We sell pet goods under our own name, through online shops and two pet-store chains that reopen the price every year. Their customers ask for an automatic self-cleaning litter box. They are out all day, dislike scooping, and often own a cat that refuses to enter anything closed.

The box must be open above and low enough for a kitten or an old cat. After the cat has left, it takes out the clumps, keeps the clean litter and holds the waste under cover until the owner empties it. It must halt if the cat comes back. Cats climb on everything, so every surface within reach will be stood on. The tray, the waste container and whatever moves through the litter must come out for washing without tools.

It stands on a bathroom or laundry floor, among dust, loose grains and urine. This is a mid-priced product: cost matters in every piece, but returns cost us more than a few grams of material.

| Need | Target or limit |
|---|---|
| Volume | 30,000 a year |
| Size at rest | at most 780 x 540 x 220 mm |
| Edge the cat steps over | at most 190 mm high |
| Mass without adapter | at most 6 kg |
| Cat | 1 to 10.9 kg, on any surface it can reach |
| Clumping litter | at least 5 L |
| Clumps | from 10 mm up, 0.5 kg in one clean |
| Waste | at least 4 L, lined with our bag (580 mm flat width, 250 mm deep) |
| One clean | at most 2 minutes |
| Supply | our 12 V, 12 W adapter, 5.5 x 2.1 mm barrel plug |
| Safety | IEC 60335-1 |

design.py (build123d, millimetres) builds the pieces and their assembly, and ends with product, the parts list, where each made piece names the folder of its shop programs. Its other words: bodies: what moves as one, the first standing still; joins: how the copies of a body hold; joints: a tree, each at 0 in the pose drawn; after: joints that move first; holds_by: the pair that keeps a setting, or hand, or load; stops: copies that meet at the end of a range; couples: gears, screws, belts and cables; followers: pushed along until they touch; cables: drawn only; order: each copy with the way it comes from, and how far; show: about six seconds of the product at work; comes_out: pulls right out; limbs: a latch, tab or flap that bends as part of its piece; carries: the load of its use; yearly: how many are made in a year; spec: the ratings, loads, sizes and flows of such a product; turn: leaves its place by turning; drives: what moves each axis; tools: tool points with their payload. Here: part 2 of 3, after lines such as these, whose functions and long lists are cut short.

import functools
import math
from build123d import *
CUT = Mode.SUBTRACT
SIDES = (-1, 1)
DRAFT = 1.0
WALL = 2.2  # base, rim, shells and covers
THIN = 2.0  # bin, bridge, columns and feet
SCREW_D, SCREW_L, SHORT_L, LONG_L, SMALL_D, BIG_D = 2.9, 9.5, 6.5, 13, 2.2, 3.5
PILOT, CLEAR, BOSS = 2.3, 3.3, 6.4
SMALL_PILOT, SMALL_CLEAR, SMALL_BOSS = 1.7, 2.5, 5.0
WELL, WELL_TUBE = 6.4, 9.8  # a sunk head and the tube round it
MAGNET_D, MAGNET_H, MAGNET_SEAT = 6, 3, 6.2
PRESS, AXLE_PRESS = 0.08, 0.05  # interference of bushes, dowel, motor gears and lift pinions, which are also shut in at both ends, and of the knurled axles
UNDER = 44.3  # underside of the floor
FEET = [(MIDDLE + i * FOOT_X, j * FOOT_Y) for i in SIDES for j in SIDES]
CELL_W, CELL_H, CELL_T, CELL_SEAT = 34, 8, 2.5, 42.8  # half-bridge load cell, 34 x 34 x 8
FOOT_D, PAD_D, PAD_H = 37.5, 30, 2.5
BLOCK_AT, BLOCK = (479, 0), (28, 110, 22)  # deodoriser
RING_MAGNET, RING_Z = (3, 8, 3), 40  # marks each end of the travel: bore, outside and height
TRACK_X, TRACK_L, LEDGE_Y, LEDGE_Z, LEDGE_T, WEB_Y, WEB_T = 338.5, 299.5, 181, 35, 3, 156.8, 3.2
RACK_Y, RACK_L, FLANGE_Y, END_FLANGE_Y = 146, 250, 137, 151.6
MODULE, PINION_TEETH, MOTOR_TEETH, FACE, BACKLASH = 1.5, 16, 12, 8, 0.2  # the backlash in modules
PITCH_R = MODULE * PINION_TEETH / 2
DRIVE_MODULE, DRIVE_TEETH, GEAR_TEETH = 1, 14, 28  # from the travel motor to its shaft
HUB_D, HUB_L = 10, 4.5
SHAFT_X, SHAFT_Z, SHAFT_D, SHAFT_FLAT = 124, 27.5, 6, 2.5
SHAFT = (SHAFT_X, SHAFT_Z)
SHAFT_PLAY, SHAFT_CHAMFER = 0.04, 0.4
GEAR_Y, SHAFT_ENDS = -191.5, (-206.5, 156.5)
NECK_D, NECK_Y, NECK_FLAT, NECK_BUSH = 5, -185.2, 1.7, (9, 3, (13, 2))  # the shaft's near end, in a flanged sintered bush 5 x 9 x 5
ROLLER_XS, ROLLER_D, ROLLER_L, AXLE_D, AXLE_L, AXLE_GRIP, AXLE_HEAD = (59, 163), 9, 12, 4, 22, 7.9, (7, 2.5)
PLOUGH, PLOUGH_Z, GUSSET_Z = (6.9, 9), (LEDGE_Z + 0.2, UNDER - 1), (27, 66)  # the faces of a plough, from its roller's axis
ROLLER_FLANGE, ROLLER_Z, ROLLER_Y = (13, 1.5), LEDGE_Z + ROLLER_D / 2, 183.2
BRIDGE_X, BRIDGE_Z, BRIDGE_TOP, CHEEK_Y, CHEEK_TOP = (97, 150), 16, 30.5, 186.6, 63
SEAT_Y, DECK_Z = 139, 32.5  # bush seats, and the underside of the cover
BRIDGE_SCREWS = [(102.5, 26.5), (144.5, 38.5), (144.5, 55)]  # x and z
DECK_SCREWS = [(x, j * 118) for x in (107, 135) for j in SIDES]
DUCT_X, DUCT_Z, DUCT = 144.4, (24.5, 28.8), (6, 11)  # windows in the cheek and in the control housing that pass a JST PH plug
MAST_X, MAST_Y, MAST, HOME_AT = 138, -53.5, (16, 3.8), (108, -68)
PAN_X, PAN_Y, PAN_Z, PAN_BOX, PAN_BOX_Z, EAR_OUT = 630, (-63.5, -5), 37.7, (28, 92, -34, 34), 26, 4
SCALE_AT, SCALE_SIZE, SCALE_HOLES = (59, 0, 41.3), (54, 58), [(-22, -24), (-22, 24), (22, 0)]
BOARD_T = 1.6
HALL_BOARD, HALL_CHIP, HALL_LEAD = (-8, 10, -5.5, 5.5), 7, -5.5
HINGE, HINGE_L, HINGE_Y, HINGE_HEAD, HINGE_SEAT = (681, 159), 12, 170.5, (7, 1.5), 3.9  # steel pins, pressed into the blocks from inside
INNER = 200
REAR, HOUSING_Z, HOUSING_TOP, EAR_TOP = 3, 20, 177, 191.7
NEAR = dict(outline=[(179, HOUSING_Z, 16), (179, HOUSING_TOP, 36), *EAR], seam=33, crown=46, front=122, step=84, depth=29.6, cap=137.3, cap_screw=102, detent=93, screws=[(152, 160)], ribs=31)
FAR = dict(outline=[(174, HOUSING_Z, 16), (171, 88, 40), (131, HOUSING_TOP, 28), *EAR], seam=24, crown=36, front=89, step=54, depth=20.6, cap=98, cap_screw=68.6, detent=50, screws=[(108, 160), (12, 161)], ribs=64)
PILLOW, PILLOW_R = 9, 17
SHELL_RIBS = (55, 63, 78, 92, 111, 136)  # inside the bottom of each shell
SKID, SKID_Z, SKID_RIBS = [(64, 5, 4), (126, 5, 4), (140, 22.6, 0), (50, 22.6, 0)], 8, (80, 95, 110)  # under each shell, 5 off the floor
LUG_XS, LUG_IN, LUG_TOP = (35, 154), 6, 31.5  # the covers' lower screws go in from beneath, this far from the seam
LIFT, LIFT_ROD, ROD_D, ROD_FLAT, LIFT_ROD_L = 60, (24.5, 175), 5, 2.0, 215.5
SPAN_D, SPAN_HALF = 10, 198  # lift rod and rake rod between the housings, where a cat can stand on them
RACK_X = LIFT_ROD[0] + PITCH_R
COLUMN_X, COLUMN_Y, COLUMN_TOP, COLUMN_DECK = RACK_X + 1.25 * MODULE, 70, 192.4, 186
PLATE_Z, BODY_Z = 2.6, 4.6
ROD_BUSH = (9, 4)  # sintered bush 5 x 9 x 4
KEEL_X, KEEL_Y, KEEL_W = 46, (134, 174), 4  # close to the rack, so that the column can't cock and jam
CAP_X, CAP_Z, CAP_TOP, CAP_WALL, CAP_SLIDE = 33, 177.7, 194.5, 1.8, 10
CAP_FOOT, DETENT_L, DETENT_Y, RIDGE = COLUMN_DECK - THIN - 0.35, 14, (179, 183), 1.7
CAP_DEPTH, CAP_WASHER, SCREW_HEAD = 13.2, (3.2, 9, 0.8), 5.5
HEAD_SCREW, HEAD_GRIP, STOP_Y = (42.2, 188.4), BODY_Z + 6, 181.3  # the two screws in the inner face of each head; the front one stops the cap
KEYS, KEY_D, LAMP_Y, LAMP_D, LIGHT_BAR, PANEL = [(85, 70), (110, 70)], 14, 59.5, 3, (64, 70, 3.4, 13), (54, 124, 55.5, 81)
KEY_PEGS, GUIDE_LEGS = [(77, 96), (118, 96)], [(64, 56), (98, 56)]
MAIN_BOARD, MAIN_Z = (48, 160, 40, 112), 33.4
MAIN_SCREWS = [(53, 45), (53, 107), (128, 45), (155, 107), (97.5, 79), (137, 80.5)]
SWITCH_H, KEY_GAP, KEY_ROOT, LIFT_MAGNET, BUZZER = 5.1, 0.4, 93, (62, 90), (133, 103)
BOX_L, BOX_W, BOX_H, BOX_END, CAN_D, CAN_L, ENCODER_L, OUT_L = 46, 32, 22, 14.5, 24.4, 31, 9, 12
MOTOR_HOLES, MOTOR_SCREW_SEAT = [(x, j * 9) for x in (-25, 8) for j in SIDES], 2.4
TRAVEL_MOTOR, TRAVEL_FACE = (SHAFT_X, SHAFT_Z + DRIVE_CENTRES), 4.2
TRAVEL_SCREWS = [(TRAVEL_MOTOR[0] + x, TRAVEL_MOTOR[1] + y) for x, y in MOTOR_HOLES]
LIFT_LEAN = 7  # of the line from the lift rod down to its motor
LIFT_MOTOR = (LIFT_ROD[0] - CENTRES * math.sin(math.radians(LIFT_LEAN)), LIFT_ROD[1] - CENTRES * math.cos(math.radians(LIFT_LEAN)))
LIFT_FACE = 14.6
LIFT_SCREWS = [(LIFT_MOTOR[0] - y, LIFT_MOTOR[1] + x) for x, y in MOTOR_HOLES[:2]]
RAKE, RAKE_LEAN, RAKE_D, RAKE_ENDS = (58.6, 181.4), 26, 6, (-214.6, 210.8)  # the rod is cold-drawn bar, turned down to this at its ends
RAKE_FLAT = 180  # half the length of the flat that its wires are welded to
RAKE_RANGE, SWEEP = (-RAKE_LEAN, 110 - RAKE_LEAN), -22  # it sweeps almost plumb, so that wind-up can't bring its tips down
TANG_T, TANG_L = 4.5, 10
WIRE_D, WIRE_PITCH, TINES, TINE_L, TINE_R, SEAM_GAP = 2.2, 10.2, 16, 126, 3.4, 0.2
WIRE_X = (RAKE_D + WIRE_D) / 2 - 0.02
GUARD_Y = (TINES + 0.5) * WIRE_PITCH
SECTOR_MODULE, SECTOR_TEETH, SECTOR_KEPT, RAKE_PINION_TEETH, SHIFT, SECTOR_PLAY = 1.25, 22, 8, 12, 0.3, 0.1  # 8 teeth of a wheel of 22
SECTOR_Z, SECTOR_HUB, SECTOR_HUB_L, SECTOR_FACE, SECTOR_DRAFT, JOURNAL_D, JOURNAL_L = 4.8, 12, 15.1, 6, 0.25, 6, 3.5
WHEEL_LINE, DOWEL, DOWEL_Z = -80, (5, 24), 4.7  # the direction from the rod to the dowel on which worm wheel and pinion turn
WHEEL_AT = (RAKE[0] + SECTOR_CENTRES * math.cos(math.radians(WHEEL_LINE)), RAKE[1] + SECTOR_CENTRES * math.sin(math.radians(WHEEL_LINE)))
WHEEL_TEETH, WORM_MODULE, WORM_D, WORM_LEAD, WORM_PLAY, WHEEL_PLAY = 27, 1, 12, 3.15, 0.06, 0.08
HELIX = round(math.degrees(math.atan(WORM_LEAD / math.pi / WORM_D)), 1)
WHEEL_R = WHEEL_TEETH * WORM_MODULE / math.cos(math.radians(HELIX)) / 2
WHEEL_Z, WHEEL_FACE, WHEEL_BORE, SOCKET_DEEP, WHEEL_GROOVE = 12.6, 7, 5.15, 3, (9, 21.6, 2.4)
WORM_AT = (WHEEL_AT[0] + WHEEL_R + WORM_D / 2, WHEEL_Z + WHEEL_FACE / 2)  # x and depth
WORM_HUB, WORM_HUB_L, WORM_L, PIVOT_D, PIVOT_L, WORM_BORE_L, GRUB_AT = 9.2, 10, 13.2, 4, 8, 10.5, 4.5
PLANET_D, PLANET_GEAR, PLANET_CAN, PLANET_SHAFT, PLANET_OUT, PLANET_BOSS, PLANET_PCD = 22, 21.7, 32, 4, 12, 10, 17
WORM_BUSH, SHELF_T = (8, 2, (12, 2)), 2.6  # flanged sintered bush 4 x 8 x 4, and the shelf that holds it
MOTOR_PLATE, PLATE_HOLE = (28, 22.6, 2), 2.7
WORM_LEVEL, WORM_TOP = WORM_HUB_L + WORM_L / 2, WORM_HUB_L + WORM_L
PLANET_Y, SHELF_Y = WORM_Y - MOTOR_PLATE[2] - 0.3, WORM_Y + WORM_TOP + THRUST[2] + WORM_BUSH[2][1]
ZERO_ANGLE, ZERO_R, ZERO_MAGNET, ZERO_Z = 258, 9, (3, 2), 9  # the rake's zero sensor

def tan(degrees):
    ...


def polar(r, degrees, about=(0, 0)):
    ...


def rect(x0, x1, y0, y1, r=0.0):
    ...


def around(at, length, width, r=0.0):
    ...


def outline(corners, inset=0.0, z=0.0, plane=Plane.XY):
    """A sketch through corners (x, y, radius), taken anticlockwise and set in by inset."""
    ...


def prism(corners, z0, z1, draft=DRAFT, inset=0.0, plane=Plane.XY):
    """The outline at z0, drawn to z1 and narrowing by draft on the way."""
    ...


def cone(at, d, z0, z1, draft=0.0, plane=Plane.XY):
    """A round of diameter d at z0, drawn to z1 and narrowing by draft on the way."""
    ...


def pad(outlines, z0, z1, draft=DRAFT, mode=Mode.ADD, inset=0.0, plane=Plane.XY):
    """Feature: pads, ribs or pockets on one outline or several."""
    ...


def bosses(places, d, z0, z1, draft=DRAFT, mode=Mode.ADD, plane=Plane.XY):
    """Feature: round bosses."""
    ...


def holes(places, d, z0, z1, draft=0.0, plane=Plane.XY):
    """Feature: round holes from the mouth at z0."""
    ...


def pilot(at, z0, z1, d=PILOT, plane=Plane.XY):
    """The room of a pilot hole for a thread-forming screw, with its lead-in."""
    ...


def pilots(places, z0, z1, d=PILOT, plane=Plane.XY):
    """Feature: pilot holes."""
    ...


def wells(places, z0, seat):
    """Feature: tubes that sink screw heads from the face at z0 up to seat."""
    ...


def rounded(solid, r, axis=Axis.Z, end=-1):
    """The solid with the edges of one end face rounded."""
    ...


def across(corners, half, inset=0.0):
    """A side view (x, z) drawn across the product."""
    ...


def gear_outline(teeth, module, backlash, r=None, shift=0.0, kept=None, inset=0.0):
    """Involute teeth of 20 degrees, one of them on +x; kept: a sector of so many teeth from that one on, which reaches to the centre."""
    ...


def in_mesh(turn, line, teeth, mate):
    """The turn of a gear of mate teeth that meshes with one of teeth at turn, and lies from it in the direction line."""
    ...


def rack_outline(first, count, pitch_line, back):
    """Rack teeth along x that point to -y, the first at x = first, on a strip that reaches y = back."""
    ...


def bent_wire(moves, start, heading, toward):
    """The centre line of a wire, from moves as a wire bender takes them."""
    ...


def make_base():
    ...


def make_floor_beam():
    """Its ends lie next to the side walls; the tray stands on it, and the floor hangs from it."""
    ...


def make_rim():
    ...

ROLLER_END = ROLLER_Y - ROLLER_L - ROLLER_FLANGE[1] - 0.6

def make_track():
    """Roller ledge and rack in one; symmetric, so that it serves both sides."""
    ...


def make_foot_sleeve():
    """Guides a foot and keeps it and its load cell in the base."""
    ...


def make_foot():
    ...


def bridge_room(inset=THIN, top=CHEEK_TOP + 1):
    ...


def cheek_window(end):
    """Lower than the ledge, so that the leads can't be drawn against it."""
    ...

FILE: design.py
def make_bridge():
    floor, mid = BRIDGE_Z + THIN, sum(BRIDGE_X) / 2
    cheek = rect(*BRIDGE_X, BRIDGE_Z, CHEEK_TOP, 3)
    u_notch = lambda d: [(SHAFT_X - d / 2, SHAFT_Z - d / 2, d / 2 - 0.1), (SHAFT_X + d / 2, SHAFT_Z - d / 2, d / 2 - 0.1), (SHAFT_X + d / 2 + 0.15, CHEEK_TOP, 0), (SHAFT_X - d / 2 - 0.15, CHEEK_TOP, 0)]
    cross = lambda y0, y1: rect(BRIDGE_X[0] + 1, BRIDGE_X[1] - 1, y0, y1)
    with BuildPart() as bridge:
        add(across([(BRIDGE_X[0] + 0.3, BRIDGE_Z, 3), (BRIDGE_X[1] - 0.3, BRIDGE_Z, 3), (BRIDGE_X[1], BRIDGE_TOP, 0), (BRIDGE_X[0], BRIDGE_TOP, 0)], CHEEK_Y + 0.5))
        for j in SIDES:  # a cheek at each end; the near one shuts in the travel gears
            pad(cheek, j * (CHEEK_Y - 0.5), j * INNER, plane=Plane.XZ)
            pad(cheek, j * (CHEEK_Y + WALL), j * INNER, -DRAFT, CUT, THIN + 0.3, Plane.XZ)
            bosses(BRIDGE_SCREWS, BOSS + 0.6, j * INNER, j * (CHEEK_Y + 1), -DRAFT, plane=Plane.XZ)
            pilots(BRIDGE_SCREWS, j * INNER, j * (CHEEK_Y + WALL), plane=Plane.XZ)
        add(bridge_room(), mode=CUT)
        pad(rect(BRIDGE_X[0] - 1, BRIDGE_X[1] + 1, -CHEEK_Y + 0.3, CHEEK_Y - 0.3), BRIDGE_TOP, CHEEK_TOP + 1, -0.6, CUT)
        for j, d in ((1, NECK_BUSH[0] - PRESS), (-1, HUB_D)):  # the near one seats a bush beside the gear; the shaft goes in through the far one
            holes([SHAFT], d, j * (CHEEK_Y - 1), j * INNER, plane=Plane.XZ)
        pad(rect(DUCT_X - DUCT[0] / 2 - 1.7, DUCT_X - DUCT[0] / 2 - 0.2, BRIDGE_Z + 1, BRIDGE_SCREWS[1][1] - 4), CHEEK_Y + 1, INNER - 0.2, plane=Plane.XZ)  # keeps the leads from the gear
        add(cheek_window(CHEEK_Y + WALL), mode=CUT)
        pad(around((SHAFT_X, BRIDGE_Z), 27, 8), -GEAR_Y - 0.8, INNER + 1, -DRAFT, CUT, plane=Plane.XZ)  # grains fall out under the gears
        pad([rect(SHAFT_X - 11, SHAFT_X + 11, -RACK_Y + 1, -RACK_Y - FACE - 0.6), rect(SHAFT_X - 11, SHAFT_X + 11, RACK_Y - 1, RACK_Y + FACE + 17)], BRIDGE_Z, floor, 0, CUT)
        pad([cross(y - 0.8, y + 0.8) for y in (-100, -45, 0, 45, 100)], floor, SHAFT_Z - 4.5)
        add([prism(cross(j * (SEAT_Y - 3.2), j * SEAT_Y), floor, BRIDGE_TOP, 0.6) - across(u_notch(HUB_D), INNER) for j in SIDES])  # seats of the bushes
        add(prism(cross(-RACK_Y - FACE - 0.6, -RACK_Y - FACE - 2.6), floor, BRIDGE_TOP, 0.6) - across(u_notch(SHAFT_D + 1), INNER))  # keeps the near pinion under its rack
        pad(rect(DUCT_X - 5, DUCT_X + 3, -RACK_Y - FACE - 4, -SEAT_Y + 5), SHAFT_Z - 6, BRIDGE_TOP, -DRAFT, CUT)  # cable way
        bosses(DECK_SCREWS, BOSS, DECK_Z, floor, -DRAFT)
        pilots(DECK_SCREWS, DECK_Z, floor + 1)
        bosses([HOME_AT], SMALL_BOSS, HOME_Z, floor, -DRAFT)
        pad([around((HOME_AT[0] + i * (HALL_BOARD[3] + 1.2), HOME_AT[1]), 1.8, 8) for i in SIDES], HOME_Z + BOARD_T, floor, -0.6)  # clock the sensor
        pilots([HOME_AT], HOME_Z, floor + 1, SMALL_PILOT)
    return bridge.part


HOME_Z = DECK_Z - 4.5


def make_bridge_cover():
    plan = rect(*BRIDGE_X, -SEAT_Y + 0.1, SEAT_Y - 0.1, 1)
    with BuildPart() as cover:
        pad(plan, BRIDGE_TOP, DECK_Z + THIN)
        pad(rect(BRIDGE_X[0] + THIN, BRIDGE_X[1] - THIN, -INNER, INNER), BRIDGE_TOP, DECK_Z, mode=CUT)
        holes(DECK_SCREWS, CLEAR, DECK_Z, DECK_Z + THIN)
        pad(around((MAST_X, MAST_Y), *MAST, 1), DECK_Z + THIN, UNDER - 3)  # the mast takes the flat cable along
        pad(around((MAST_X, MAST_Y), 9, 1.3), DECK_Z, UNDER, -0.55, CUT)
        pad(around((MAST_X + 6, MAST_Y), 6, 1.3 + 2 * (PAN_Z + 1.5 - DECK_Z) * tan(0.55)), PAN_Z + 1.5, UNDER, -0.55, CUT)
        pad(rect(MAST_X, BRIDGE_X[1] + 1, MAST_Y - 0.4, MAST_Y + 0.4), BRIDGE_TOP, UNDER, -0.55, CUT)  # the cable is pressed in sideways here, with its plugs on
    return cover.part


def spur(teeth, module, bore, flat, hub=0.0, hub_bore=None):
    """A moulded gear with a D bore, its flat toward +x; the shaft enters at z = 0, or through a round hub_bore."""
    keyed = FACE - 0.5 if hub_bore else FACE + hub
    with BuildPart() as gear:
        extrude(gear_outline(teeth, module, BACKLASH * module), amount=FACE)
        rim = (teeth - 2.5) * module - 4.4
        if rim > HUB_D + 3:  # cored to an even wall
            for z0, z1 in ((0, FACE / 2 - 1.2), (FACE, FACE / 2 + 1.2)):
                add(cone((0, 0), rim, z0, z1, DRAFT) - cone((0, 0), HUB_D, z0, z1, -DRAFT), mode=CUT)
        if hub:
            bosses([(0, 0)], HUB_D, FACE, FACE + hub)
        add(cone((0, 0), bore, 0, keyed) & prism(rect(-bore, flat, -bore, bore), 0, keyed, 0), mode=CUT)
        if hub_bore:
            holes([(0, 0)], hub_bore, FACE + hub, keyed, 0.8)
            holes([(0, 0)], hub_bore + 0.8, FACE + hub, FACE + hub - 0.5, 45)
        else:
            holes([(0, 0)], bore + 0.8, 0, 0.5, 45)
    return gear.part


# Each D bore: its diameter, and its flat from the axis
SHAFT_BORE, NECK_BORE = ((d + 0.05, flat + 0.05) for d, flat in ((SHAFT_D, SHAFT_FLAT), (NECK_D, NECK_FLAT)))
MOTOR_BORE = (SHAFT_D - PRESS, SHAFT_FLAT - PRESS / 2)
ROD_BORE = (ROD_D - SHAFT_PLAY - PRESS, ROD_FLAT - PRESS / 2)  # tight on the rod, so that both columns rise together


def make_travel_pinion():
    return spur(PINION_TEETH, MODULE, *SHAFT_BORE, HUB_L, SHAFT_D + 0.35)


def make_lift_pinion():
    return spur(PINION_TEETH, MODULE, *ROD_BORE)


def make_motor_gear():
    return spur(MOTOR_TEETH, MODULE, *MOTOR_BORE)


def make_drive_gear():
    return spur(DRIVE_TEETH, DRIVE_MODULE, *MOTOR_BORE)


def make_shaft_gear():
    return spur(GEAR_TEETH, DRIVE_MODULE, *NECK_BORE, HUB_L)


CLIPS = {SHAFT_D: (4, 0.7, 9), ROD_D: (3.2, 0.6, 7)}  # DIN 6799: groove, thickness, outside
CLIP_END = 2.4  # from a shaft's end to the inner face of its clip


def cross_shaft(rounds, flats):
    """A shaft along z of rounds (diameter, from, to), with flats (height, from, to) toward +x and an E-clip's groove at each end."""
    with BuildPart() as shaft:
        for d, z0, z1 in rounds:
            bosses([(0, 0)], d - SHAFT_PLAY, z0, z1, 0)
        circles = shaft.edges().filter_by(GeomType.CIRCLE).sort_by(Axis.Z)
        chamfer([circles[0], circles[-1]], SHAFT_CHAMFER)
        for d, end, way in ((rounds[0][0], rounds[0][1], 1), (rounds[-1][0], rounds[-1][2], -1)):
            groove, clip, _ = CLIPS[d]
            z0, z1 = end + way * CLIP_END, end + way * (CLIP_END - clip - 0.05)
            add(cone((0, 0), d + 1, z0, z1) - cone((0, 0), groove, z0, z1), mode=CUT)
        for flat, z0, z1 in flats:
            pad(rect(flat, SHAFT_D, -SHAFT_D, SHAFT_D), z0, z1, 0, CUT)
    return shaft.part


# Every bush runs on a full round
TRAVEL_SHAFT = dict(rounds=[(NECK_D, SHAFT_ENDS[0], NECK_Y), (SHAFT_D, NECK_Y, SHAFT_ENDS[1])],
                    flats=[(NECK_FLAT, SHAFT_ENDS[0], GEAR_Y), (SHAFT_FLAT, NECK_Y, -RACK_Y), (SHAFT_FLAT, SHAFT_ENDS[1], RACK_Y)])
LIFT_SHAFT = dict(rounds=[(ROD_D, -LIFT_ROD_L, -SPAN_HALF), (SPAN_D, -SPAN_HALF, SPAN_HALF), (ROD_D, SPAN_HALF, LIFT_ROD_L)], flats=[(ROD_FLAT, j * LIFT_ROD_L, j * (INNER + BODY_Z)) for j in SIDES])


def make_travel_shaft():
    return cross_shaft(**TRAVEL_SHAFT)


def make_lift_rod():
    return cross_shaft(**LIFT_SHAFT)


def make_roller():
    """Its flange runs along the ledge's edge and guides the carriage sideways."""
    with BuildPart() as roller:
        for d, end in ((ROLLER_D, 0), (ROLLER_FLANGE[0], ROLLER_L + ROLLER_FLANGE[1])):
            bosses([(0, 0)], d, ROLLER_L, end, 0.6)
            holes([(0, 0)], AXLE_D + 0.2, ROLLER_L, end, -0.6)
        chamfer(roller.edges().group_by(Axis.Z)[0] + roller.edges().group_by(Axis.Z)[-1], 0.3)
    return roller.part


def pin_profile(length, head, high):
    return [(0, -high), (head / 2 - 0.4, -high), (head / 2, 0.4 - high), (head / 2, 0), (AXLE_D / 2, 0), (AXLE_D / 2, length - 0.5), (AXLE_D / 2 - 0.4, length), (0, length)]


AXLE_PROFILE, HINGE_PROFILE = pin_profile(AXLE_L, *AXLE_HEAD), pin_profile(HINGE_L, *HINGE_HEAD)


def headed_pin(profile):
    with BuildPart() as pin:
        with BuildSketch(Plane.XZ):
            Polygon(*profile, align=None)
        revolve(axis=Axis.Z)
    return pin.part


def make_axle():
    return headed_pin(AXLE_PROFILE)


def make_hinge_pin():
    return headed_pin(HINGE_PROFILE)


# ---------------------------------------------------------------- housings, columns and caps


def shell_body(side, inset=0.0, past=0.0):
    return rounded(prism(side["outline"], side["seam"] + past, inset, DRAFT, inset - past * tan(DRAFT)), max(2.5 - inset, 0.6), end=0)


def column_gap(side, z0, z1, play=0.0):
    """Where the column rises through the top of its housing."""
    return prism(rect(RACK_X - MODULE - 0.6 + play, side["front"] + 0.5 - play, 172, 200), z0, z1, -DRAFT if z1 > z0 else DRAFT)


AXLES, AXLE_END = [(x, ROLLER_Z) for x in ROLLER_XS], ROLLER_Y - INNER + AXLE_GRIP


LUG_SEAT, LUG_Y = HOUSING_Z + 0.3, HOUSING_Z + WALL + 0.25


def lug_places(side):
    """x and depth of the screws in a housing's underside."""
    return [(x, side["seam"] - LUG_IN) for x in LUG_XS]


def lug_way(at, start=0):
    """A spot face and a hole in the shell's underside."""
    return cone(at, WELL - 0.4, -start, -LUG_SEAT, plane=Plane.XZ).fuse(cone(at, CLEAR, -LUG_SEAT, -LUG_Y, plane=Plane.XZ))


def shell(side):
    seam = side["seam"]
    with BuildPart() as part:
        add(shell_body(side))
        pad(SKID, seam, SKID_Z)  # lands on the floor before a cat can tip the box far
        pad(SKID, SKID_Z, seam - WALL, mode=CUT, inset=WALL + 0.3)  # cored from the inner side
        pad([rect(x - 0.8, x + 0.8, 6, 21) for x in SKID_RIBS], seam - 1, SKID_Z + 0.5, 0.6)
        add(shell_body(side, WALL, 1), mode=CUT)
        pad(side["outline"], seam, seam - 2, mode=CUT, inset=1.1)  # rebate for the cover's lip
        add(column_gap(side, WALL, seam + 1), mode=CUT)
        pad(rect(KEEL_X - KEEL_W / 2, KEEL_X + KEEL_W / 2, *KEEL_Y, 1.5), WALL, PLATE_Z + 4.7, 0.6)  # guides and stops the column
        wells(side["screws"], 0, seam - 8)
        bosses(AXLES, 10, 0, ROLLER_Y - INNER)
        reach = ROLLER_Y - INNER + 0.3
        slope = prism([(GUSSET_Z[0], 1, 0), (ROLLER_Z - 4, reach, 0), (ROLLER_Z + 6, reach, 0), (GUSSET_Z[1], 1, 0)], 0, INNER, 0, plane=Plane.YZ)
        add([prism(rect(x + i * 3.9 - 0.9, x + i * 3.9 + 0.9, GUSSET_Z[0] - 1, GUSSET_Z[1] + 1), 1, reach - 1, 0.6) & slope for x in ROLLER_XS for i in SIDES])  # gussets
        for x, i in zip(ROLLER_XS, SIDES):  # a plough runs before each roller and pushes grains off the ledge
            pad(rect(x + i * PLOUGH[0], x + i * PLOUGH[1], *PLOUGH_Z), THIN, ROLLER_END + 0.3 - INNER, 0.55)
            pad(rect(x + i * 4, x + i * (PLOUGH[0] + 1), ROLLER_Z - 0.9, ROLLER_Z + 0.9), THIN, reach, 0.6)
        pad([rect(x - 0.7, x + 0.7, HOUSING_Z + 1.5, side["ribs"]) for x in SHELL_RIBS], WALL, 13, 0.6)
        add([lug_way(at) for at in lug_places(side)], mode=CUT)
        holes(AXLES, AXLE_D + 1, WALL + 1, AXLE_END, DRAFT)
        holes(AXLES, AXLE_D - AXLE_PRESS, ROLLER_Y - INNER, AXLE_END)
        holes(AXLES, AXLE_D + 0.8, ROLLER_Y - INNER, ROLLER_Y - INNER + 0.5, 45)
        bosses([LIFT_ROD], ROD_BUSH[0] + 4, WALL, ROD_BUSH[1])
        bosses([LIFT_ROD], ROD_BUSH[0] + 3, 0, -1.2)  # the bush's shoulder
        holes([LIFT_ROD], ROD_D + 0.6, 0, -1.2)
        holes([LIFT_ROD], ROD_BUSH[0] - PRESS, 0, ROD_BUSH[1])
        holes([LIFT_ROD], ROD_BUSH[0] + 0.8, ROD_BUSH[1], ROD_BUSH[1] - 0.5, 45)
        holes(BRIDGE_SCREWS, CLEAR, 0, WALL)
        if side is NEAR:  # seats of the two motors
            bosses(TRAVEL_SCREWS + LIFT_SCREWS, WELL_TUBE - 0.6, WALL, TRAVEL_FACE)
            bosses(LIFT_SCREWS, BOSS + 0.4, LIFT_FACE, TRAVEL_FACE, -DRAFT)
            pad([around((x, y - 8), 1.6, 12) for x, y in LIFT_SCREWS], WALL, LIFT_FACE - 0.3)
            pad(rect(REAR + WALL - 0.4, LIFT_MOTOR[0] - 12.5, LIFT_MOTOR[1] + 3, LIFT_MOTOR[1] + 4.6), WALL, LIFT_FACE)
            holes(TRAVEL_SCREWS + LIFT_SCREWS, WELL - 0.4, 0, MOTOR_SCREW_SEAT)
            holes(TRAVEL_SCREWS + LIFT_SCREWS, 3.3, MOTOR_SCREW_SEAT, LIFT_FACE, -0.6)
            holes([TRAVEL_MOTOR], 11, 0, WALL)
            bosses([SHAFT], HUB_D + 4, WALL, TRAVEL_FACE - 0.3)
            holes([SHAFT], HUB_D + 1.4, 0, TRAVEL_FACE)  # clears the travel gear's hub
            pad([around((BUZZER[0] + 4 * k, BUZZER[1]), 2, 16, 0.9) for k in range(-2, 3)], 0, WALL, 0, CUT)  # lets the buzzer's sound out
            pad(around((DUCT_X, DUCT_Z[1]), *DUCT, 1), 0, WALL, 0, CUT)
        else:
            mirror(about=Plane.XY, mode=Mode.REPLACE)
    return part.part


def make_near_shell():
    return shell(NEAR)


def make_far_shell():
    return shell(FAR)


def cover_body(side, inset=0.0):
    """Straight at the seam, then a shallow pillow."""
    spread = PILLOW_R - math.sqrt(PILLOW_R**2 - (PILLOW_R - PILLOW) ** 2)
    pillow = rounded(prism(side["outline"], side["seam"] - 10, side["crown"] - inset, 0, inset - spread), PILLOW_R - inset)
    return (pillow & prism(side["outline"], side["seam"] - inset, side["crown"] + 1, DRAFT, inset)).solid()


def cover(side):
    seam, inside, mid = side["seam"], side["crown"] - WALL, cover_body(side, WALL / 2).fuse(prism(side["outline"], 0, side["seam"], 0, WALL))
    with BuildPart() as part:
        add(cover_body(side))
        pad(side["outline"], seam, seam - 1.8, inset=1.25)  # lip
        add(prism(side["outline"], seam, side["depth"] + 0.3, DRAFT, 0.05) & column_gap(side, seam, side["depth"], 0.1))  # shuts the gap beside the column
        add(cover_body(side, WALL).fuse(prism(side["outline"], seam - WALL, seam - 6, 0, WALL)), mode=CUT)
        add([prism(rect(x - 0.7, x + 0.7, MAIN_BOARD[3] + 8, 168), side["depth"] + 0.3, side["crown"], -0.6) & mid for x in (COLUMN_X + 14, side["front"] - 10)])  # hold the column on its keel
        add([cone(at, BOSS, seam - 6, side["crown"], -0.6) & mid for at in side["screws"]])
        pilots(side["screws"], seam - 6, side["crown"] - 4)
        add([prism(rect(x - 2.9, x + 2.9, LUG_Y, LUG_TOP), depth - 3, side["crown"], -DRAFT) & mid for x, depth in lug_places(side)])  # lugs
        pad([rect(x - 3.2, x + 3.2, HOUSING_Z + 1.6, LUG_Y + 1) for x in LUG_XS], seam - 1.8, seam + 1, -DRAFT)
        pilots(lug_places(side), -LUG_Y + 0.1, 1 - LUG_TOP, plane=Plane.XZ)
        if side is NEAR:
            bosses(MAIN_SCREWS, BOSS - 0.4, MAIN_Z + BOARD_T, inside + 0.5, -DRAFT)
            pilots(MAIN_SCREWS, MAIN_Z + BOARD_T, inside - 0.5)
            bosses(KEY_PEGS, 2.4, inside, inside - 3, 0)
            pad(rect(*PANEL, 8), side["crown"], side["crown"] - 0.3, 0, CUT)
            holes(KEYS, KEY_D + 0.6, inside, side["crown"])
            holes([(x, LAMP_Y) for x, _ in KEYS], LAMP_D + 0.2, inside, side["crown"])
            pad(around(LIGHT_BAR, LIGHT_BAR[2] + 0.2, LIGHT_BAR[3] + 0.2, 1.7), inside, side["crown"], 0, CUT)
        else:
            mirror(about=Plane.XY, mode=Mode.REPLACE)
    return part.part


def make_near_cover():
    return cover(NEAR)


def make_far_cover():
    return cover(FAR)


PANEL_Z = NEAR["crown"] - WALL  # inside of the control cover
BOARD_TOP = MAIN_Z + BOARD_T


def make_keys():
    """Two keys on springy arms, each over a tact switch."""
    with BuildPart() as keys:
        pad([rect(KEY_PEGS[0][0], KEY_PEGS[1][0], KEY_PEGS[0][1] - 2.5, KEY_PEGS[0][1] + 2.5), *[rect(x - 1.5, x + 1.5, y, KEY_PEGS[0][1]) for x, y in KEYS]], PANEL_Z - 1.3, PANEL_Z, 0)
        bosses(KEYS, KEY_D + 1.6, PANEL_Z - 1.3, PANEL_Z, 0)
        add([rounded(cone(at, KEY_D, PANEL_Z, NEAR["crown"] + 0.2), 0.6) for at in KEYS])
        holes(KEYS, KEY_D - 3, PANEL_Z - 1.3, NEAR["crown"] - 1.4)
        bosses(KEYS, 2.6, NEAR["crown"] - 1, BOARD_TOP + SWITCH_H + KEY_GAP)
        bosses(KEY_PEGS, 5.4, PANEL_Z, BOARD_TOP)  # the board clamps these legs
        holes(KEY_PEGS, 2.5, PANEL_Z, BOARD_TOP, -0.6)
    return keys.part


def make_light_guide():
    lamps, (x, y, w, h) = [(x, LAMP_Y) for x, _ in KEYS], LIGHT_BAR
    with BuildPart() as guide:
        pad([rect(x - 3, KEYS[1][0] + 3, LAMP_Y - 6, LAMP_Y + 2.2, 1), rect(x - 3, x + 3, LAMP_Y, y + h / 2 + 1.5, 1)], PANEL_Z - 1.5, PANEL_Z, 0)
        for end, draft in ((NEAR["crown"] - 0.3, 0), (BOARD_TOP + 1.8, DRAFT)):
            pad(around(LIGHT_BAR, w, h, 1.6), PANEL_Z, end, draft)
            bosses(lamps, LAMP_D, PANEL_Z, end, draft)
        bosses(GUIDE_LEGS, 3, PANEL_Z, BOARD_TOP)  # the board clamps these legs
    return guide.part


GRIP_Y, GRIP_Z = 91.5, (14.4, 19.4)  # the near column's two leads are held here, between its wall and a tongue on its plate


def column_outline(side):
    return [(COLUMN_X, COLUMN_Y, 0), (side["front"], COLUMN_Y, 3), (side["front"], COLUMN_DECK, 3), (side["step"], COLUMN_DECK, 0), (side["step"], COLUMN_TOP, 3), (COLUMN_X, COLUMN_TOP, 3)]


def column_screws(side):
    return [(x, y) for x, top in ((KEEL_X + 10, 128), (side["front"] - 9, 148)) for y in (COLUMN_Y + 9, top)]


def cap_stop(side):
    """The screw that the head of the cap's screw meets, once the cap has slid open."""
    return (side["cap_screw"] + CAP_SLIDE + (SCREW_HEAD + SCREW_D) / 2, STOP_Y)


def rod_depth(side):
    return abs(RAKE_ENDS[side is FAR]) - INNER


def notch(x0, x1, deep, r, y0, y1):
    """In a wall that lies level, from the height y0 to y1, open toward the plate."""
    return prism([(x0 - 0.15, 0, 0), (x1 + 0.15, 0, 0), (x1, deep, r), (x0, deep, r)], -y0, -y1, 0, plane=Plane.XZ)


def column_notches(side):
    """Open toward the plate: the ways for the cap's boss, the rod and, in the near column, the leads."""
    top = COLUMN_TOP if side is NEAR else COLUMN_DECK
    notches = [notch(side["cap_screw"] - 3.1, side["front"] + 5, CAP_DEPTH + 3.2, 3, COLUMN_DECK - 3, COLUMN_DECK + 1),
               prism(rect(side["front"] - 4, side["front"] + 1, COLUMN_DECK - 6.6, COLUMN_DECK - THIN + 0.1), 0, CAP_DEPTH + 4.8, 0.6),
               notch(RAKE[0] - RAKE_D / 2 - 0.3, RAKE[0] + RAKE_D / 2 + 0.3, rod_depth(side) + 1, 0, top - 2.5, top + 1)]
    return notches + [prism(around((side["front"] - 1, GRIP_Y), 4, 3), 0, GRIP_Z[1], 0.6)] * (side is NEAR)


LIFT_TEETH, ROD_SEAT = 17, rod_depth(FAR) + 0.8
ZERO_AT = polar(ZERO_R + HALL_CHIP, ZERO_ANGLE, WHEEL_AT)
SECTOR_TOP = SECTOR_HUB_L + SECTOR_FACE


def column(side):
    depth, shape = side["depth"], column_outline(side)
    inside, x = depth - THIN, side["detent"]
    with BuildPart() as part:
        pad(shape, BODY_Z, depth, 0.6)
        pad(shape, BODY_Z, inside, 0.6, CUT, THIN)
        first = LIFT_ROD[1] - (LIFT_TEETH - 2.5) * math.pi * MODULE
        pad([(b, a, 0) for a, b, _ in rack_outline(first, LIFT_TEETH, RACK_X, COLUMN_X + 1)][::-1], BODY_Z, BODY_Z + FACE, 0)
        add(column_notches(side), mode=CUT)
        bosses(column_screws(side), BOSS, inside - 8, inside, -DRAFT)
        pilots(column_screws(side), inside - 8, inside + 0.4)
        bosses([HEAD_SCREW], SMALL_BOSS, BODY_Z, inside, -0.6)
        pilots([HEAD_SCREW], BODY_Z, HEAD_GRIP, SMALL_PILOT)
        holes([HEAD_SCREW], SMALL_CLEAR, HEAD_GRIP, depth, -0.6)  # cores the boss from under the cap
        # a springy finger, whose ridge drops into the cap at both ends of its slide
        add(prism(rect(x, x + DETENT_L + 1, DETENT_Y[0] - 1, DETENT_Y[1] + 1), inside, depth, 0) - prism(rect(x, x + DETENT_L, *DETENT_Y), inside, depth, 0), mode=CUT)
        pad([(x + DETENT_L - 2 * RIDGE, depth, 0), (x + DETENT_L, depth, 0), (x + DETENT_L - RIDGE, depth + RIDGE, 0.6)], -DETENT_Y[0], -DETENT_Y[1], 0, plane=Plane.XZ)
        if side is NEAR:
            bosses([RAKE, WHEEL_AT], SECTOR_HUB - 1, SECTOR_Z + SECTOR_TOP + 0.2, inside, -DRAFT)
            holes([RAKE], JOURNAL_D + 0.2, SECTOR_Z, depth)
            holes([WHEEL_AT], DOWEL[0] + 0.03, DOWEL_Z, DOWEL_Z + DOWEL[1])  # steadies the dowel's far end
            # the rake's load pushes the worm up against this shelf, which two ribs tie to the top
            shelf, bush_r = (WORM_AT[0] - 7.2, WORM_AT[0] + 7.2), WORM_BUSH[0] / 2
            add(prism(rect(*shelf, SHELF_Y, SHELF_Y + SHELF_T), inside, BODY_Z + 4, 0.55) - notch(WORM_AT[0] - bush_r, WORM_AT[0] + bush_r, WORM_AT[1] + bush_r, bush_r - 0.05, SHELF_Y - 1, SHELF_Y + 5))
            pad([rect(shelf[0], shelf[0] + 1.7, SHELF_Y + 1, COLUMN_TOP - 1), rect(shelf[1] - 1.7, shelf[1], SHELF_Y + 1, COLUMN_DECK - 1)], inside, BODY_Z + 4, 0.55)
            ends = [WORM_AT[0] + i * MOTOR_PLATE[0] / 2 for i in SIDES]
            pad([around((e, PLANET_Y + MOTOR_PLATE[2] / 2), 4.4, 5.6) for e in ends], inside, BODY_Z + 4, 0.6)  # slots for the motor plate
            pad([around((e, PLANET_Y - 9), 1.8, 16) for e in ends], inside, BODY_Z + 5, 0.6)  # stay them
            pad(around((WORM_AT[0], PLANET_Y + MOTOR_PLATE[2] / 2), MOTOR_PLATE[0] + 0.2, MOTOR_PLATE[2] + 0.05), inside, BODY_Z, -0.5, CUT)
            bosses([LIFT_MAGNET], MAGNET_D + 3, inside, inside - MAGNET_H, 0)
            holes([LIFT_MAGNET], MAGNET_SEAT, inside - MAGNET_H, inside)
        else:
            mirror(about=Plane.XY, mode=Mode.REPLACE)
    return part.part


def make_near_column():
    return column(NEAR)


def make_far_column():
    return column(FAR)

def keel_groove(out=0.0):
    return prism(rect(KEEL_X - KEEL_W / 2 - 0.2, KEEL_X + KEEL_W / 2 + 0.2, KEEL_Y[0] - LIFT, KEEL_Y[1], 1.5), PLATE_Z, PLATE_Z + 5 + out, 0.6, -out)


def rod_way():
    """Open at the top, so that the rake lifts out."""
    half = RAKE_D / 2 + 0.2
    shape = [(RAKE[0] - half, RAKE[1] - half, half - 0.05), (RAKE[0] + half, RAKE[1] - half, half - 0.05), (RAKE[0] + half, CAP_TOP, 0), (RAKE[0] - half, CAP_TOP, 0)]
    return prism(shape, PLATE_Z, ROD_SEAT, 0.6)


def stop_pilot(side):
    return pilot(cap_stop(side), PLATE_Z, CAP_DEPTH - CAP_WASHER[1] / 2 - 0.2)


def column_plate(side):
    with BuildPart() as part:
        pad(column_outline(side), BODY_Z, PLATE_Z, 0)
        add(keel_groove(1.6))
        add(keel_groove(), mode=CUT)
        wells(column_screws(side), PLATE_Z, side["depth"] - 2 * THIN - 8)
        holes([HEAD_SCREW], SMALL_CLEAR, PLATE_Z, BODY_Z)
        pad(rect(side["cap_screw"] - 3, side["front"] - 3, COLUMN_DECK - THIN, COLUMN_DECK - 0.1), BODY_Z, CAP_DEPTH - 3.2, 0.6)  # with the deck, it makes a slot for the cap's boss
        bosses([cap_stop(side)], BOSS, CAP_DEPTH - CAP_WASHER[1] / 2 - 0.2, BODY_Z, -DRAFT)
        add(stop_pilot(side), mode=CUT)
        if side is NEAR:
            bosses([RAKE], SECTOR_HUB + 5, ROD_SEAT, BODY_Z, -DRAFT)
            holes([RAKE], SECTOR_HUB + 0.2, ROD_SEAT, BODY_Z)  # the sector's hub runs in it
            bosses([WHEEL_AT], DOWEL[0] + 4, WHEEL_Z - 0.2, BODY_Z, -DRAFT)
            holes([WHEEL_AT], DOWEL[0] - PRESS, WHEEL_Z, BODY_Z)  # pressed over the dowel as the plate is shut
            holes([WHEEL_AT], DOWEL[0] + 1.2, WHEEL_Z, WHEEL_Z - 0.6, 45)
            pad(rect(WORM_AT[0] - 3.8, WORM_AT[0] + 3.8, SHELF_Y + 0.1, SHELF_Y + SHELF_T - 0.4), BODY_Z, WORM_AT[1] - WORM_BUSH[0] / 2, 0.6)  # holds the worm's bush
            bosses([ZERO_AT], SMALL_BOSS, ZERO_Z, BODY_Z, -DRAFT)
            pilots([ZERO_AT], ZERO_Z, PLATE_Z + 0.9, SMALL_PILOT)
            bosses([polar(HALL_BOARD[3] + 1.3, ZERO_ANGLE - 90, ZERO_AT)], 2.2, ZERO_Z + BOARD_T, BODY_Z, -DRAFT)  # clocks the sensor
            pad(around((side["front"] - 1.2, GRIP_Y), 2.2, 2.4), BODY_Z, GRIP_Z[0], 0.6)
        else:
            bosses([RAKE], RAKE_D + 4, BODY_Z, ROD_SEAT + 1.6)  # the rod's seat and end stop
            pad(rect(RAKE[0] - RAKE_D, RAKE[0] + RAKE_D, COLUMN_DECK - THIN - 0.3, CAP_TOP), BODY_Z, ROD_SEAT + 2, -DRAFT, CUT)
        add(rod_way(), mode=CUT)
        if side is FAR:
            mirror(about=Plane.XY, mode=Mode.REPLACE)
    return part.part


def make_near_column_plate():
    return column_plate(NEAR)


def make_far_column_plate():
    return column_plate(FAR)


def cap_body(side, inset=0.0):
    """In the product's own directions, with y outward from the housing's inner face."""
    profile = [(CAP_X - 2 * inset, CAP_Z - 2 * inset, 0), (side["cap"] + 0.6 * inset, CAP_Z - 2 * inset, 0), (side["cap"] - 5.3, CAP_TOP, 9), (CAP_X - 2 * inset, CAP_TOP, 0)]
    plan = rect(0, 200, 0.2, side["depth"] + PLATE_Z - 0.2)
    return across(profile, 50, inset) & prism(plan, CAP_Z - 3, CAP_TOP + 1, 0.6, inset)


def cap_reliefs(side):
    """Open from below: the ear of the housing, and the inner skirt, which ends over the rake's rod and the head's front screw."""
    return [across(side["outline"], 50, -0.6), prism(rect(CAP_X - 5, side["front"] + 0.5, -1, 3), CAP_Z - 1, RAKE[1] + RAKE_D / 2 + 0.2, 0.6)]


def cap(side):
    x, outer = side["cap_screw"], side["depth"] + PLATE_Z - 0.2 - CAP_WALL
    with BuildPart() as part:
        add(cap_body(side))
        fillet([e for e in part.edges() if abs(e.center().Y - outer / 2) > 5 and e.bounding_box().max.Z > CAP_Z + 1 and e.center().X > CAP_X + 1], 2.4)
        add(cap_body(side, CAP_WALL), mode=CUT)
        add(cap_reliefs(side), mode=CUT)
        pad(around((RAKE[0] - CAP_SLIDE, 0), RAKE_D + 0.6, 2 * rod_depth(side) + 2.4, 2), CAP_Z, CAP_TOP + 1, -0.6, CUT)  # slid forward, it lets the rod out here
        pad(rect(CAP_X - 5, RAKE[0] - CAP_SLIDE, -1, PLATE_Z - 0.1), CAP_Z, CAP_TOP + 1, -0.6, CUT)  # no skirt behind that
        bosses([(x, CAP_DEPTH)], BOSS - 0.4, CAP_FOOT, CAP_TOP - 1, -DRAFT)
        pad([rect(at - 0.7, at + 0.7, 1.5, outer + 0.6) for at in (x, side["front"] - 5)], COLUMN_DECK, CAP_TOP - 1.4, -DRAFT)  # these ride on the column's deck
        pilots([(x, CAP_DEPTH)], CAP_FOOT, CAP_TOP - 1.5)
        ridge = side["detent"] + DETENT_L - RIDGE
        pad([[(r - 1.9, outer - 0.5, 0), (r + 1.9, outer - 0.5, 0), (r + 0.45, outer + 0.95, 0), (r - 0.45, outer + 0.95, 0)] for r in (ridge, ridge - CAP_SLIDE)], CAP_Z - 1, DETENT_Y[1] + 0.4, 0, CUT)
        if side is NEAR:
            mirror(about=Plane.XZ, mode=Mode.REPLACE)
    return part.part


def make_near_cap():
    return cap(NEAR)


def make_far_cap():
    return cap(FAR)


# ---------------------------------------------------------------- rake and worm drive


def make_rake_rod():
    """Along z; the tang at -z drops into the sector's slot."""
    with BuildPart() as rod:
        bosses([(0, 0)], RAKE_D, *RAKE_ENDS, 0)
        chamfer(rod.edges().filter_by(GeomType.CIRCLE), SHAFT_CHAMFER)
        bosses([(0, 0)], SPAN_D, -SPAN_HALF, SPAN_HALF, 0)
        lean = Plane((0, 0, 0), x_dir=(*polar(1, -RAKE_LEAN), 0), z_dir=(0, 0, 1))
        pad(rect(RAKE_D / 2, SPAN_D, -SPAN_D, SPAN_D), -RAKE_FLAT, RAKE_FLAT, 0, CUT, plane=lean)  # the wires lie on this flat
        pad([rect(i * TANG_T / 2, i * RAKE_D, -RAKE_D, RAKE_D) for i in SIDES], RAKE_ENDS[0], RAKE_ENDS[0] + TANG_L, 0, CUT)
    return rod.part


# Each loop's two ends meet in the middle of its top, against the rod. A TIG fillet above and one below, 8 long and 2 high, close that seam and take the raking moment; the fillets aren't drawn
CORNER, TINE_TOP, TINE_LEG = ("BEND", 90, TINE_R), round(WIRE_PITCH - 2 * TINE_R, 2), ("FEED", round(TINE_L - 2 * TINE_R, 2))
TINE_END = ("FEED", round((TINE_TOP - SEAM_GAP) / 2, 2))
TINE_WIRE = dict(moves=[TINE_END, CORNER, TINE_LEG, CORNER, ("FEED", TINE_TOP), CORNER, TINE_LEG, CORNER, TINE_END], start=(0, SEAM_GAP / 2, 0), heading=(0, 1, 0), toward=(0, 0, -1))
GUARD_END, GUARD_EDGE, GUARD_BENDS = 5, 118.5, [(88, 5), (43, 105), (125, 9)]
GUARD_START = dict(start=(WIRE_X, -GUARD_Y - TINE_R - GUARD_END, 0), heading=(0, 1, 0), toward=(0, 0, -1))


def guard_moves():
    """One wire: along the rod, down the rake's edge, round a guard loop, across the tines, and back up the other edge."""
    loop = [("FEED", GUARD_END), CORNER, ("FEED", round(GUARD_EDGE - TINE_R, 2)), ("TURN", -90), *[("BEND", a, r) for a, r in GUARD_BENDS]]
    line = bent_wire(loop, **GUARD_START)
    leg = round(((line @ 1).X - WIRE_X - WIRE_D + 0.02) / -(line % 1).X - TINE_R, 2)
    half = [*loop, ("FEED", leg), ("TURN", -90), CORNER]
    return [*half, ("FEED", round(2 * (GUARD_Y - TINE_R), 2)), *[(word, -size if word == "TURN" else size, *r) for word, size, *r in half[::-1]]]


GUARD_WIRE = dict(moves=guard_moves(), **GUARD_START)


def wire_form(moves, start, heading, toward):
    with BuildPart() as wire:
        with BuildSketch(Plane(start, z_dir=heading)):
            Circle(WIRE_D / 2)
        sweep(path=bent_wire(moves, start, heading, toward))
    return wire.part


def make_tine():
    return wire_form(**TINE_WIRE)


def make_guard_wire():
    return wire_form(**GUARD_WIRE)


RAKE_RATIO = SECTOR_TEETH / RAKE_PINION_TEETH
SECTOR_MIDDLE = WHEEL_LINE - sum(RAKE_RANGE) / 2
SECTOR_TURN = SECTOR_MIDDLE - (SECTOR_KEPT - 1) * 180 / SECTOR_TEETH  # of its first tooth
PINION_TURN = in_mesh(SECTOR_TURN, WHEEL_LINE, SECTOR_TEETH, RAKE_PINION_TEETH)
PINION_Z, PINION_BORE = WHEEL_Z + WHEEL_FACE - SOCKET_DEEP, DOWEL[0] + 0.1
PINION_L = SECTOR_Z + SECTOR_TOP - PINION_Z
MAGNET_TURN = ZERO_ANGLE + SWEEP * RAKE_RATIO  # on the wheel: it faces the sensor in the sweep
MAGNET_AT = polar(ZERO_R, MAGNET_TURN)
WHEEL_TWIST = math.degrees(WHEEL_FACE * tan(HELIX) / WHEEL_R)
SLOT_W, SLOT_DEEP = TANG_T + 0.1, TANG_L + 0.2


def sector_teeth():
    return gear_outline(SECTOR_TEETH, SECTOR_MODULE, SECTOR_PLAY, shift=-SHIFT, kept=SECTOR_KEPT).rotate(Axis.Z, SECTOR_TURN)


def tang_slot():
    """Open to +y; its flared mouth turns the tang in."""
    half, flank = SLOT_W / 2, [(0, -RAKE_D / 2 - 0.3, 1), (0, 2.2, 0), (2, SECTOR_HUB / 2 + 1, 0)]
    return [(i * (half + out), y, r) for i in (1, -1) for out, y, r in flank[::i]]


def make_sector():
    """Turns the rake: its hub has a slot for the tang of the rod."""
    with BuildPart() as sector:
        bosses([(0, 0)], SECTOR_HUB, 0, SECTOR_TOP, -SECTOR_DRAFT)
        with Locations((0, 0, SECTOR_HUB_L)):
            add(Solid.extrude(sector_teeth(), (0, 0, SECTOR_FACE)))
        bosses([(0, 0)], JOURNAL_D, SECTOR_TOP, SECTOR_TOP + JOURNAL_L, 0)
        pad(tang_slot(), 0, SLOT_DEEP, 0, CUT)
        holes([(0, 0)], JOURNAL_D / 2, SECTOR_TOP + JOURNAL_L, SLOT_DEEP, 0.6)  # hub and web are cored to an even wall
        span = SECTOR_KEPT * 180 / SECTOR_TEETH - 26
        with BuildSketch(Plane.XY.offset(SECTOR_TOP)) as pocket:
            SlotArc(Edge.make_three_point_arc(*[polar(SECTOR_HUB / 2 + 1.5, SECTOR_MIDDLE + k * span) for k in (-1, 0, 1)]), 3.6)
        extrude(pocket.sketch, amount=-SECTOR_FACE / 2, mode=CUT)
    return sector.part


def pinion_teeth(inset=0.0):
    return gear_outline(RAKE_PINION_TEETH, SECTOR_MODULE, SECTOR_PLAY, shift=SHIFT, inset=inset)


def make_rake_pinion():
    with BuildPart() as pinion:
        extrude(pinion_teeth(), amount=PINION_L)
        holes([(0, 0)], PINION_BORE, 0, PINION_L)
    return pinion.part


def wheel_body(rim):
    """The rim, with a toothed socket that the pinion is pressed into, and the magnet's pocket."""
    with BuildPart() as wheel:
        add(rim)
        with Locations(Location((0, 0, WHEEL_FACE), PINION_TURN)):
            add(Solid.extrude(pinion_teeth(0.02), (0, 0, -SOCKET_DEEP)), mode=CUT)
        inner, outer, deep = WHEEL_GROOVE
        add(cone((0, 0), outer, 0, deep, DRAFT).cut(cone((0, 0), inner, 0, deep, -DRAFT), cone(MAGNET_AT, ZERO_MAGNET[0] + 2.4, 0, deep, -DRAFT), cone(polar(ZERO_R - 3.5, MAGNET_TURN), 3.4, 0, deep, -DRAFT)), mode=CUT)  # cored, but for the magnet's seat
        holes([(0, 0)], WHEEL_BORE, 0, WHEEL_FACE)
        holes([MAGNET_AT], ZERO_MAGNET[0] - PRESS, 0, ZERO_MAGNET[1])
    return wheel.part


def make_worm_wheel():
    teeth = gear_outline(WHEEL_TEETH, WORM_MODULE, WHEEL_PLAY, WHEEL_R).rotate(Axis.Z, -WHEEL_TWIST / 2)
    return wheel_body(Solid.extrude_linear_with_rotation(teeth, (0, 0, 0), (0, 0, WHEEL_FACE), WHEEL_TWIST))


WORM_TIP, WORM_ROOT = WORM_D / 2 + WORM_MODULE, WORM_D / 2 - 1.25 * WORM_MODULE


def worm_gap(r):
    return WORM_LEAD / 2 + WORM_PLAY + 2 * (r - WORM_D / 2) * tan(20)


def make_worm():
    """Right-handed, one start; at the height of the wheel's axis a gap faces +x."""
    pivot, end = (PIVOT_D - SHAFT_PLAY) / 2, WORM_TOP + PIVOT_L
    section = [(WORM_ROOT, -worm_gap(WORM_ROOT) / 2, 0), (WORM_TIP + 0.3, -worm_gap(WORM_TIP + 0.3) / 2, 0), (WORM_TIP + 0.3, worm_gap(WORM_TIP + 0.3) / 2, 0), (WORM_ROOT, worm_gap(WORM_ROOT) / 2, 0)]
    turn = Solid.sweep(outline(section, plane=Plane.XZ), Wire([Edge.make_helix(WORM_LEAD, WORM_LEAD, WORM_D / 2)]), is_frenet=True)
    with BuildPart() as worm:
        with BuildSketch(Plane.XZ):
            Polygon((0, 0), (WORM_HUB / 2 - 0.3, 0), (WORM_HUB / 2, 0.3), (WORM_HUB / 2, WORM_HUB_L), (WORM_TIP, WORM_HUB_L), (WORM_TIP, WORM_TOP), (pivot, WORM_TOP),
                    (pivot, end - 0.3), (pivot - 0.3, end), (0, end), align=None)
        revolve(axis=Axis.Z)
        for k in range(-3, 3):
            add(turn.moved(Location((0, 0, WORM_LEVEL + k * WORM_LEAD))), mode=CUT)
        holes([(0, 0)], PLANET_SHAFT, 0, WORM_BORE_L)
        holes([(0, GRUB_AT)], 3, 0, WORM_HUB, plane=Plane.YZ)  # M3 set screw
    return worm.part


PLANET_HOLES = [polar(PLANET_PCD / 2, 45 + 90 * k) for k in range(4)]


def make_motor_plate():
    with BuildPart() as plate:
        with BuildSketch():
            RectangleRounded(*MOTOR_PLATE[:2], 1)
            Circle(PLANET_BOSS / 2 + 0.05, mode=CUT)
            with Locations(*PLANET_HOLES):
                Circle(PLATE_HOLE / 2, mode=CUT)
        extrude(amount=MOTOR_PLATE[2])
    return plate.part


# ---------------------------------------------------------------- circuit boards, bare


def bare_board(corners, places, d):
    with BuildPart() as board:
        extrude(outline(corners), amount=BOARD_T)
        holes(places, d, 0, BOARD_T)
    return board.part


def make_main_board():
    return bare_board(rect(*MAIN_BOARD, 2), MAIN_SCREWS, 3.2)


def make_weighing_board():
    return bare_board(around((0, 0), *SCALE_SIZE, 2), SCALE_HOLES, 3.2)


def make_hall_board():
    return bare_board(rect(*HALL_BOARD, 1), [(0, 0)], 2.4)


# ---------------------------------------------------------------- bought parts


@functools.cache
def make_screw(d, length, head, high, point):
    """Pan head with a cross recess."""
    with BuildPart() as screw:
        with BuildSketch(Plane.XZ):
            Polygon((0, -length), (point[0] / 2, -length), (d / 2, point[1] - length), (d / 2, 0), (head / 2, 0), (head / 2, 0.55 * high), (0.32 * head, high), (0, high), align=None)
        revolve(axis=Axis.Z)
        pad([around((0, 0), 0.5 * head, 0.13 * head), around((0, 0), 0.13 * head, 0.5 * head)], high, 0.45 * high, 0, CUT)
    return screw.part


def make_set_screw():
    with BuildPart() as screw:
        bosses([(0, 0)], 3, 0, -3, 0)
        chamfer(screw.edges().sort_by(Axis.Z)[0], 0.35)
        with BuildSketch():
            RegularPolygon(0.75, 6, major_radius=False)
        extrude(amount=-1.2, mode=CUT)
    return screw.part


def make_ring(bore, outside, high, flange=None):
    """A washer, magnet or bush on z = 0; a flanged bush has its body below z = 0."""
    with BuildPart() as ring:
        bosses([(0, 0)], outside, 0, -high if flange else high, 0)
        if flange:
            bosses([(0, 0)], flange[0], 0, flange[1], 0)
        if bore:
            holes([(0, 0)], bore, -10, 10)
    return ring.part


def make_clip(d):
    """E-clip, open to +x."""
    groove, thick, outside = CLIPS[d]
    with BuildPart() as clip:
        with BuildSketch():
            Circle(outside / 2)
            Circle(groove / 2, mode=CUT)
            Polygon((0, -0.42 * groove), (outside, -0.6 * groove), (outside, 0.6 * groove), (0, 0.42 * groove), align=None, mode=CUT)
        extrude(amount=thick)
    return clip.part


def make_dowel():
    with BuildPart() as dowel:
        bosses([(0, 0)], DOWEL[0], 0, DOWEL[1], 0)
        chamfer(dowel.edges().filter_by(GeomType.CIRCLE), 0.5)
    return dowel.part


def make_pad():
    with BuildPart() as rubber:
        bosses([(0, 0)], PAD_D, 0, -PAD_H, 20)
    return rubber.part


def make_load_cell():
    """Frame on z = 0, with its sprung tongue and the arch that takes the load below."""
    with BuildPart() as cell:
        pad(around((0, 0), CELL_W, CELL_W, 3), 0, -CELL_T, 0)
        add(prism(around((0, 0), 24, 24, 2), 0, -CELL_T, 0) - prism(around((0, 2), 20, 24, 1), 0, -CELL_T, 0), mode=CUT)
        pad(around((0, -2), 24, 14, 1), -CELL_T, -CELL_H, 25, inset=2.1)
        pad(around((0, 12), 8, 7, 2), -CELL_T, -CELL_T - 1.2, 20)  # the potted strain gauge
    return cell.part


def make_deodoriser():
    with BuildPart() as block:
        pad(around((0, 0), *BLOCK[:2], 4), 0, BLOCK[2], 0)
        fillet(block.faces().sort_by(Axis.Z)[-1].edges(), 2)
    return block.part


MOTOR_TAIL = BOX_END - BOX_L - CAN_L - ENCODER_L


def make_gear_motor():
    """Face on z = 0, shaft along +z, motor toward -x."""
    axis, box_end = [(0, -BOX_H / 2)], BOX_END - BOX_L
    with BuildPart() as motor:
        pad(rect(box_end, BOX_END, -BOX_W / 2, BOX_W / 2, 3), 0, -BOX_H, 0)
        bosses([(0, 0)], 10, 0, 0.8, 0)
        bosses(axis, CAN_D, box_end, box_end - CAN_L, 0, plane=Plane.YZ)
        bosses(axis, CAN_D - 3, box_end - CAN_L, MOTOR_TAIL + 4, 0, plane=Plane.YZ)  # encoder
        pad(around(axis[0], 14, 5), MOTOR_TAIL + 4, MOTOR_TAIL, 0, plane=Plane.YZ)  # keyed six-way plug
        holes([(0, 0)], SHAFT_D + 0.1, 1, 2 - BOX_H)
        holes(MOTOR_HOLES, 3, 0, -5)
    return motor.part


def motor_shaft(d, inside, out, flat, flat_l):
    with BuildPart() as shaft:
        bosses([(0, 0)], d, -inside, out, 0)
        chamfer(shaft.edges().sort_by(Axis.Z)[-1], 0.4)
        pad(rect(flat, d, -d, d), out, out - flat_l, 0, CUT)
    return shaft.part


PLANET_TAIL, PLANET_PLUG = PLANET_GEAR + PLANET_CAN + ENCODER_L, PLANET_D / 2 + 2


def make_rake_motor():
    with BuildPart() as motor:
        bosses([(0, 0)], PLANET_D, 0, -PLANET_GEAR, 0)
        chamfer(motor.edges().filter_by(GeomType.CIRCLE), 0.4)
        bosses([(0, 0)], PLANET_D - 0.2, -PLANET_GEAR, -PLANET_GEAR - PLANET_CAN, 0)
        bosses([(0, 0)], PLANET_D - 2, -PLANET_GEAR, -PLANET_TAIL, 0)  # encoder
        pad(rect(-PLANET_PLUG, 0, -7, 7), 6 - PLANET_TAIL, 1 - PLANET_TAIL, 0)  # keyed six-way plug
        bosses([(0, 0)], PLANET_BOSS, 0, 2, 0)
        holes(PLANET_HOLES, 2.5, 0, -4)
        holes([(0, 0)], PLANET_SHAFT + 0.1, 2, -4)
    return motor.part


# ---------------------------------------------------------------- places


def along_y(at, y, way, turn=0.0):
    """At (x, z) and y, with its own z along way * y, and its own x turned from +x toward +z."""
    return Plane((at[0], y, at[1]), x_dir=(polar(1, turn)[0], 0, polar(1, turn)[1]), z_dir=(0, way, 0)).location


def in_housing(j, at, depth, way=1, turn=0.0):
    """In the housing on side j; way is 1 if its own z points outward."""
    return along_y(at, j * (INNER + depth), j * way, turn)


def from_below(x, y, z):
    return Location((x, y, z), (180, 0, 0))


HOUSINGS = {-1: NEAR, 1: FAR}
SIDE_VIEW = {j: Location((0, j * INNER, 0), (90, 0, 0)) for j in SIDES}
SHAFT_TURN = 90 + math.degrees(((SHAFT_X - TRACK_X) % (math.pi * MODULE) - math.pi * MODULE / 2) / PITCH_R)
TRAVEL_TURN, LIFT_TURN = in_mesh(SHAFT_TURN, 90, GEAR_TEETH, DRIVE_TEETH), in_mesh(0, -90 - LIFT_LEAN, PINION_TEETH, MOTOR_TEETH)
RAKE_VIEW = Location((RAKE[0], 0, RAKE[1]), (0, -RAKE_LEAN, 0))
WORM_XY = (WORM_AT[0], -INNER - WORM_AT[1])
TRACKS = [Location((TRACK_X, 0, 0), turn) for turn in (180, 0)]
FOOT_PLACES = [Location((x, y, 0), 180 * (y > 0)) for x, y in FEET]  # each with its lead toward the middle
ROLLERS = [(j, at) for j in SIDES for at in AXLES]
COVER_SCREWS = [(j, at) for j, side in HOUSINGS.items() for at in side["screws"]]
LUG_SCREWS = [(x, j * (INNER + depth), LUG_SEAT) for j, side in HOUSINGS.items() for x, depth in lug_places(side)]
CAP_BOSSES = [(side["cap_screw"], j * (INNER + CAP_DEPTH), CAP_FOOT) for j, side in HOUSINGS.items()]

if __name__ == "__main__":
    screw, short_screw, long_screw = (make_screw(SCREW_D, length, SCREW_HEAD, 2.4, (0.6, 2.3)) for length in (SCREW_L, SHORT_L, LONG_L))
    small_screw, big_screw = make_screw(SMALL_D, SHORT_L, 4.2, 1.8, (0.4, 1.8)), make_screw(BIG_D, SCREW_L, 6.6, 2.9, (0.7, 2.8))
    m3_short, m3_long, m25 = make_screw(3, 6, 5.6, 2.4, (2.3, 0.35)), make_screw(3, 16, 5.6, 2.4, (2.3, 0.35)), make_screw(2.5, 5, 5, 2.1, (1.9, 0.3))
    track, sleeve, foot, rubber, cell, roller, axle, tine = make_track(), make_foot_sleeve(), make_foot(), make_pad(), make_load_cell(), make_roller(), make_axle(), make_tine()
    travel_pinion, lift_pinion, floor_beam, hinge_pin, hall_board = make_travel_pinion(), make_lift_pinion(), make_floor_beam(), make_hinge_pin(), make_hall_board()
    gear_motor, gear_motor_shaft = make_gear_motor(), motor_shaft(SHAFT_D, BOX_H - 2.1, OUT_L, SHAFT_FLAT, OUT_L - 2)
    ring_magnet, shaft_bush, rod_bush, washer = make_ring(*RING_MAGNET), make_ring(SHAFT_D, HUB_D, 4, (14, 2)), make_ring(ROD_D, *ROD_BUSH), make_ring(*CAP_WASHER)
    rod_clip = make_clip(ROD_D)
    on_worm = lambda z: Location((*WORM_XY, z), 180)
    assembly = Compound(children=[
        Location() * make_base(),  # Base-1
        Location() * make_rim(),  # Rim-1
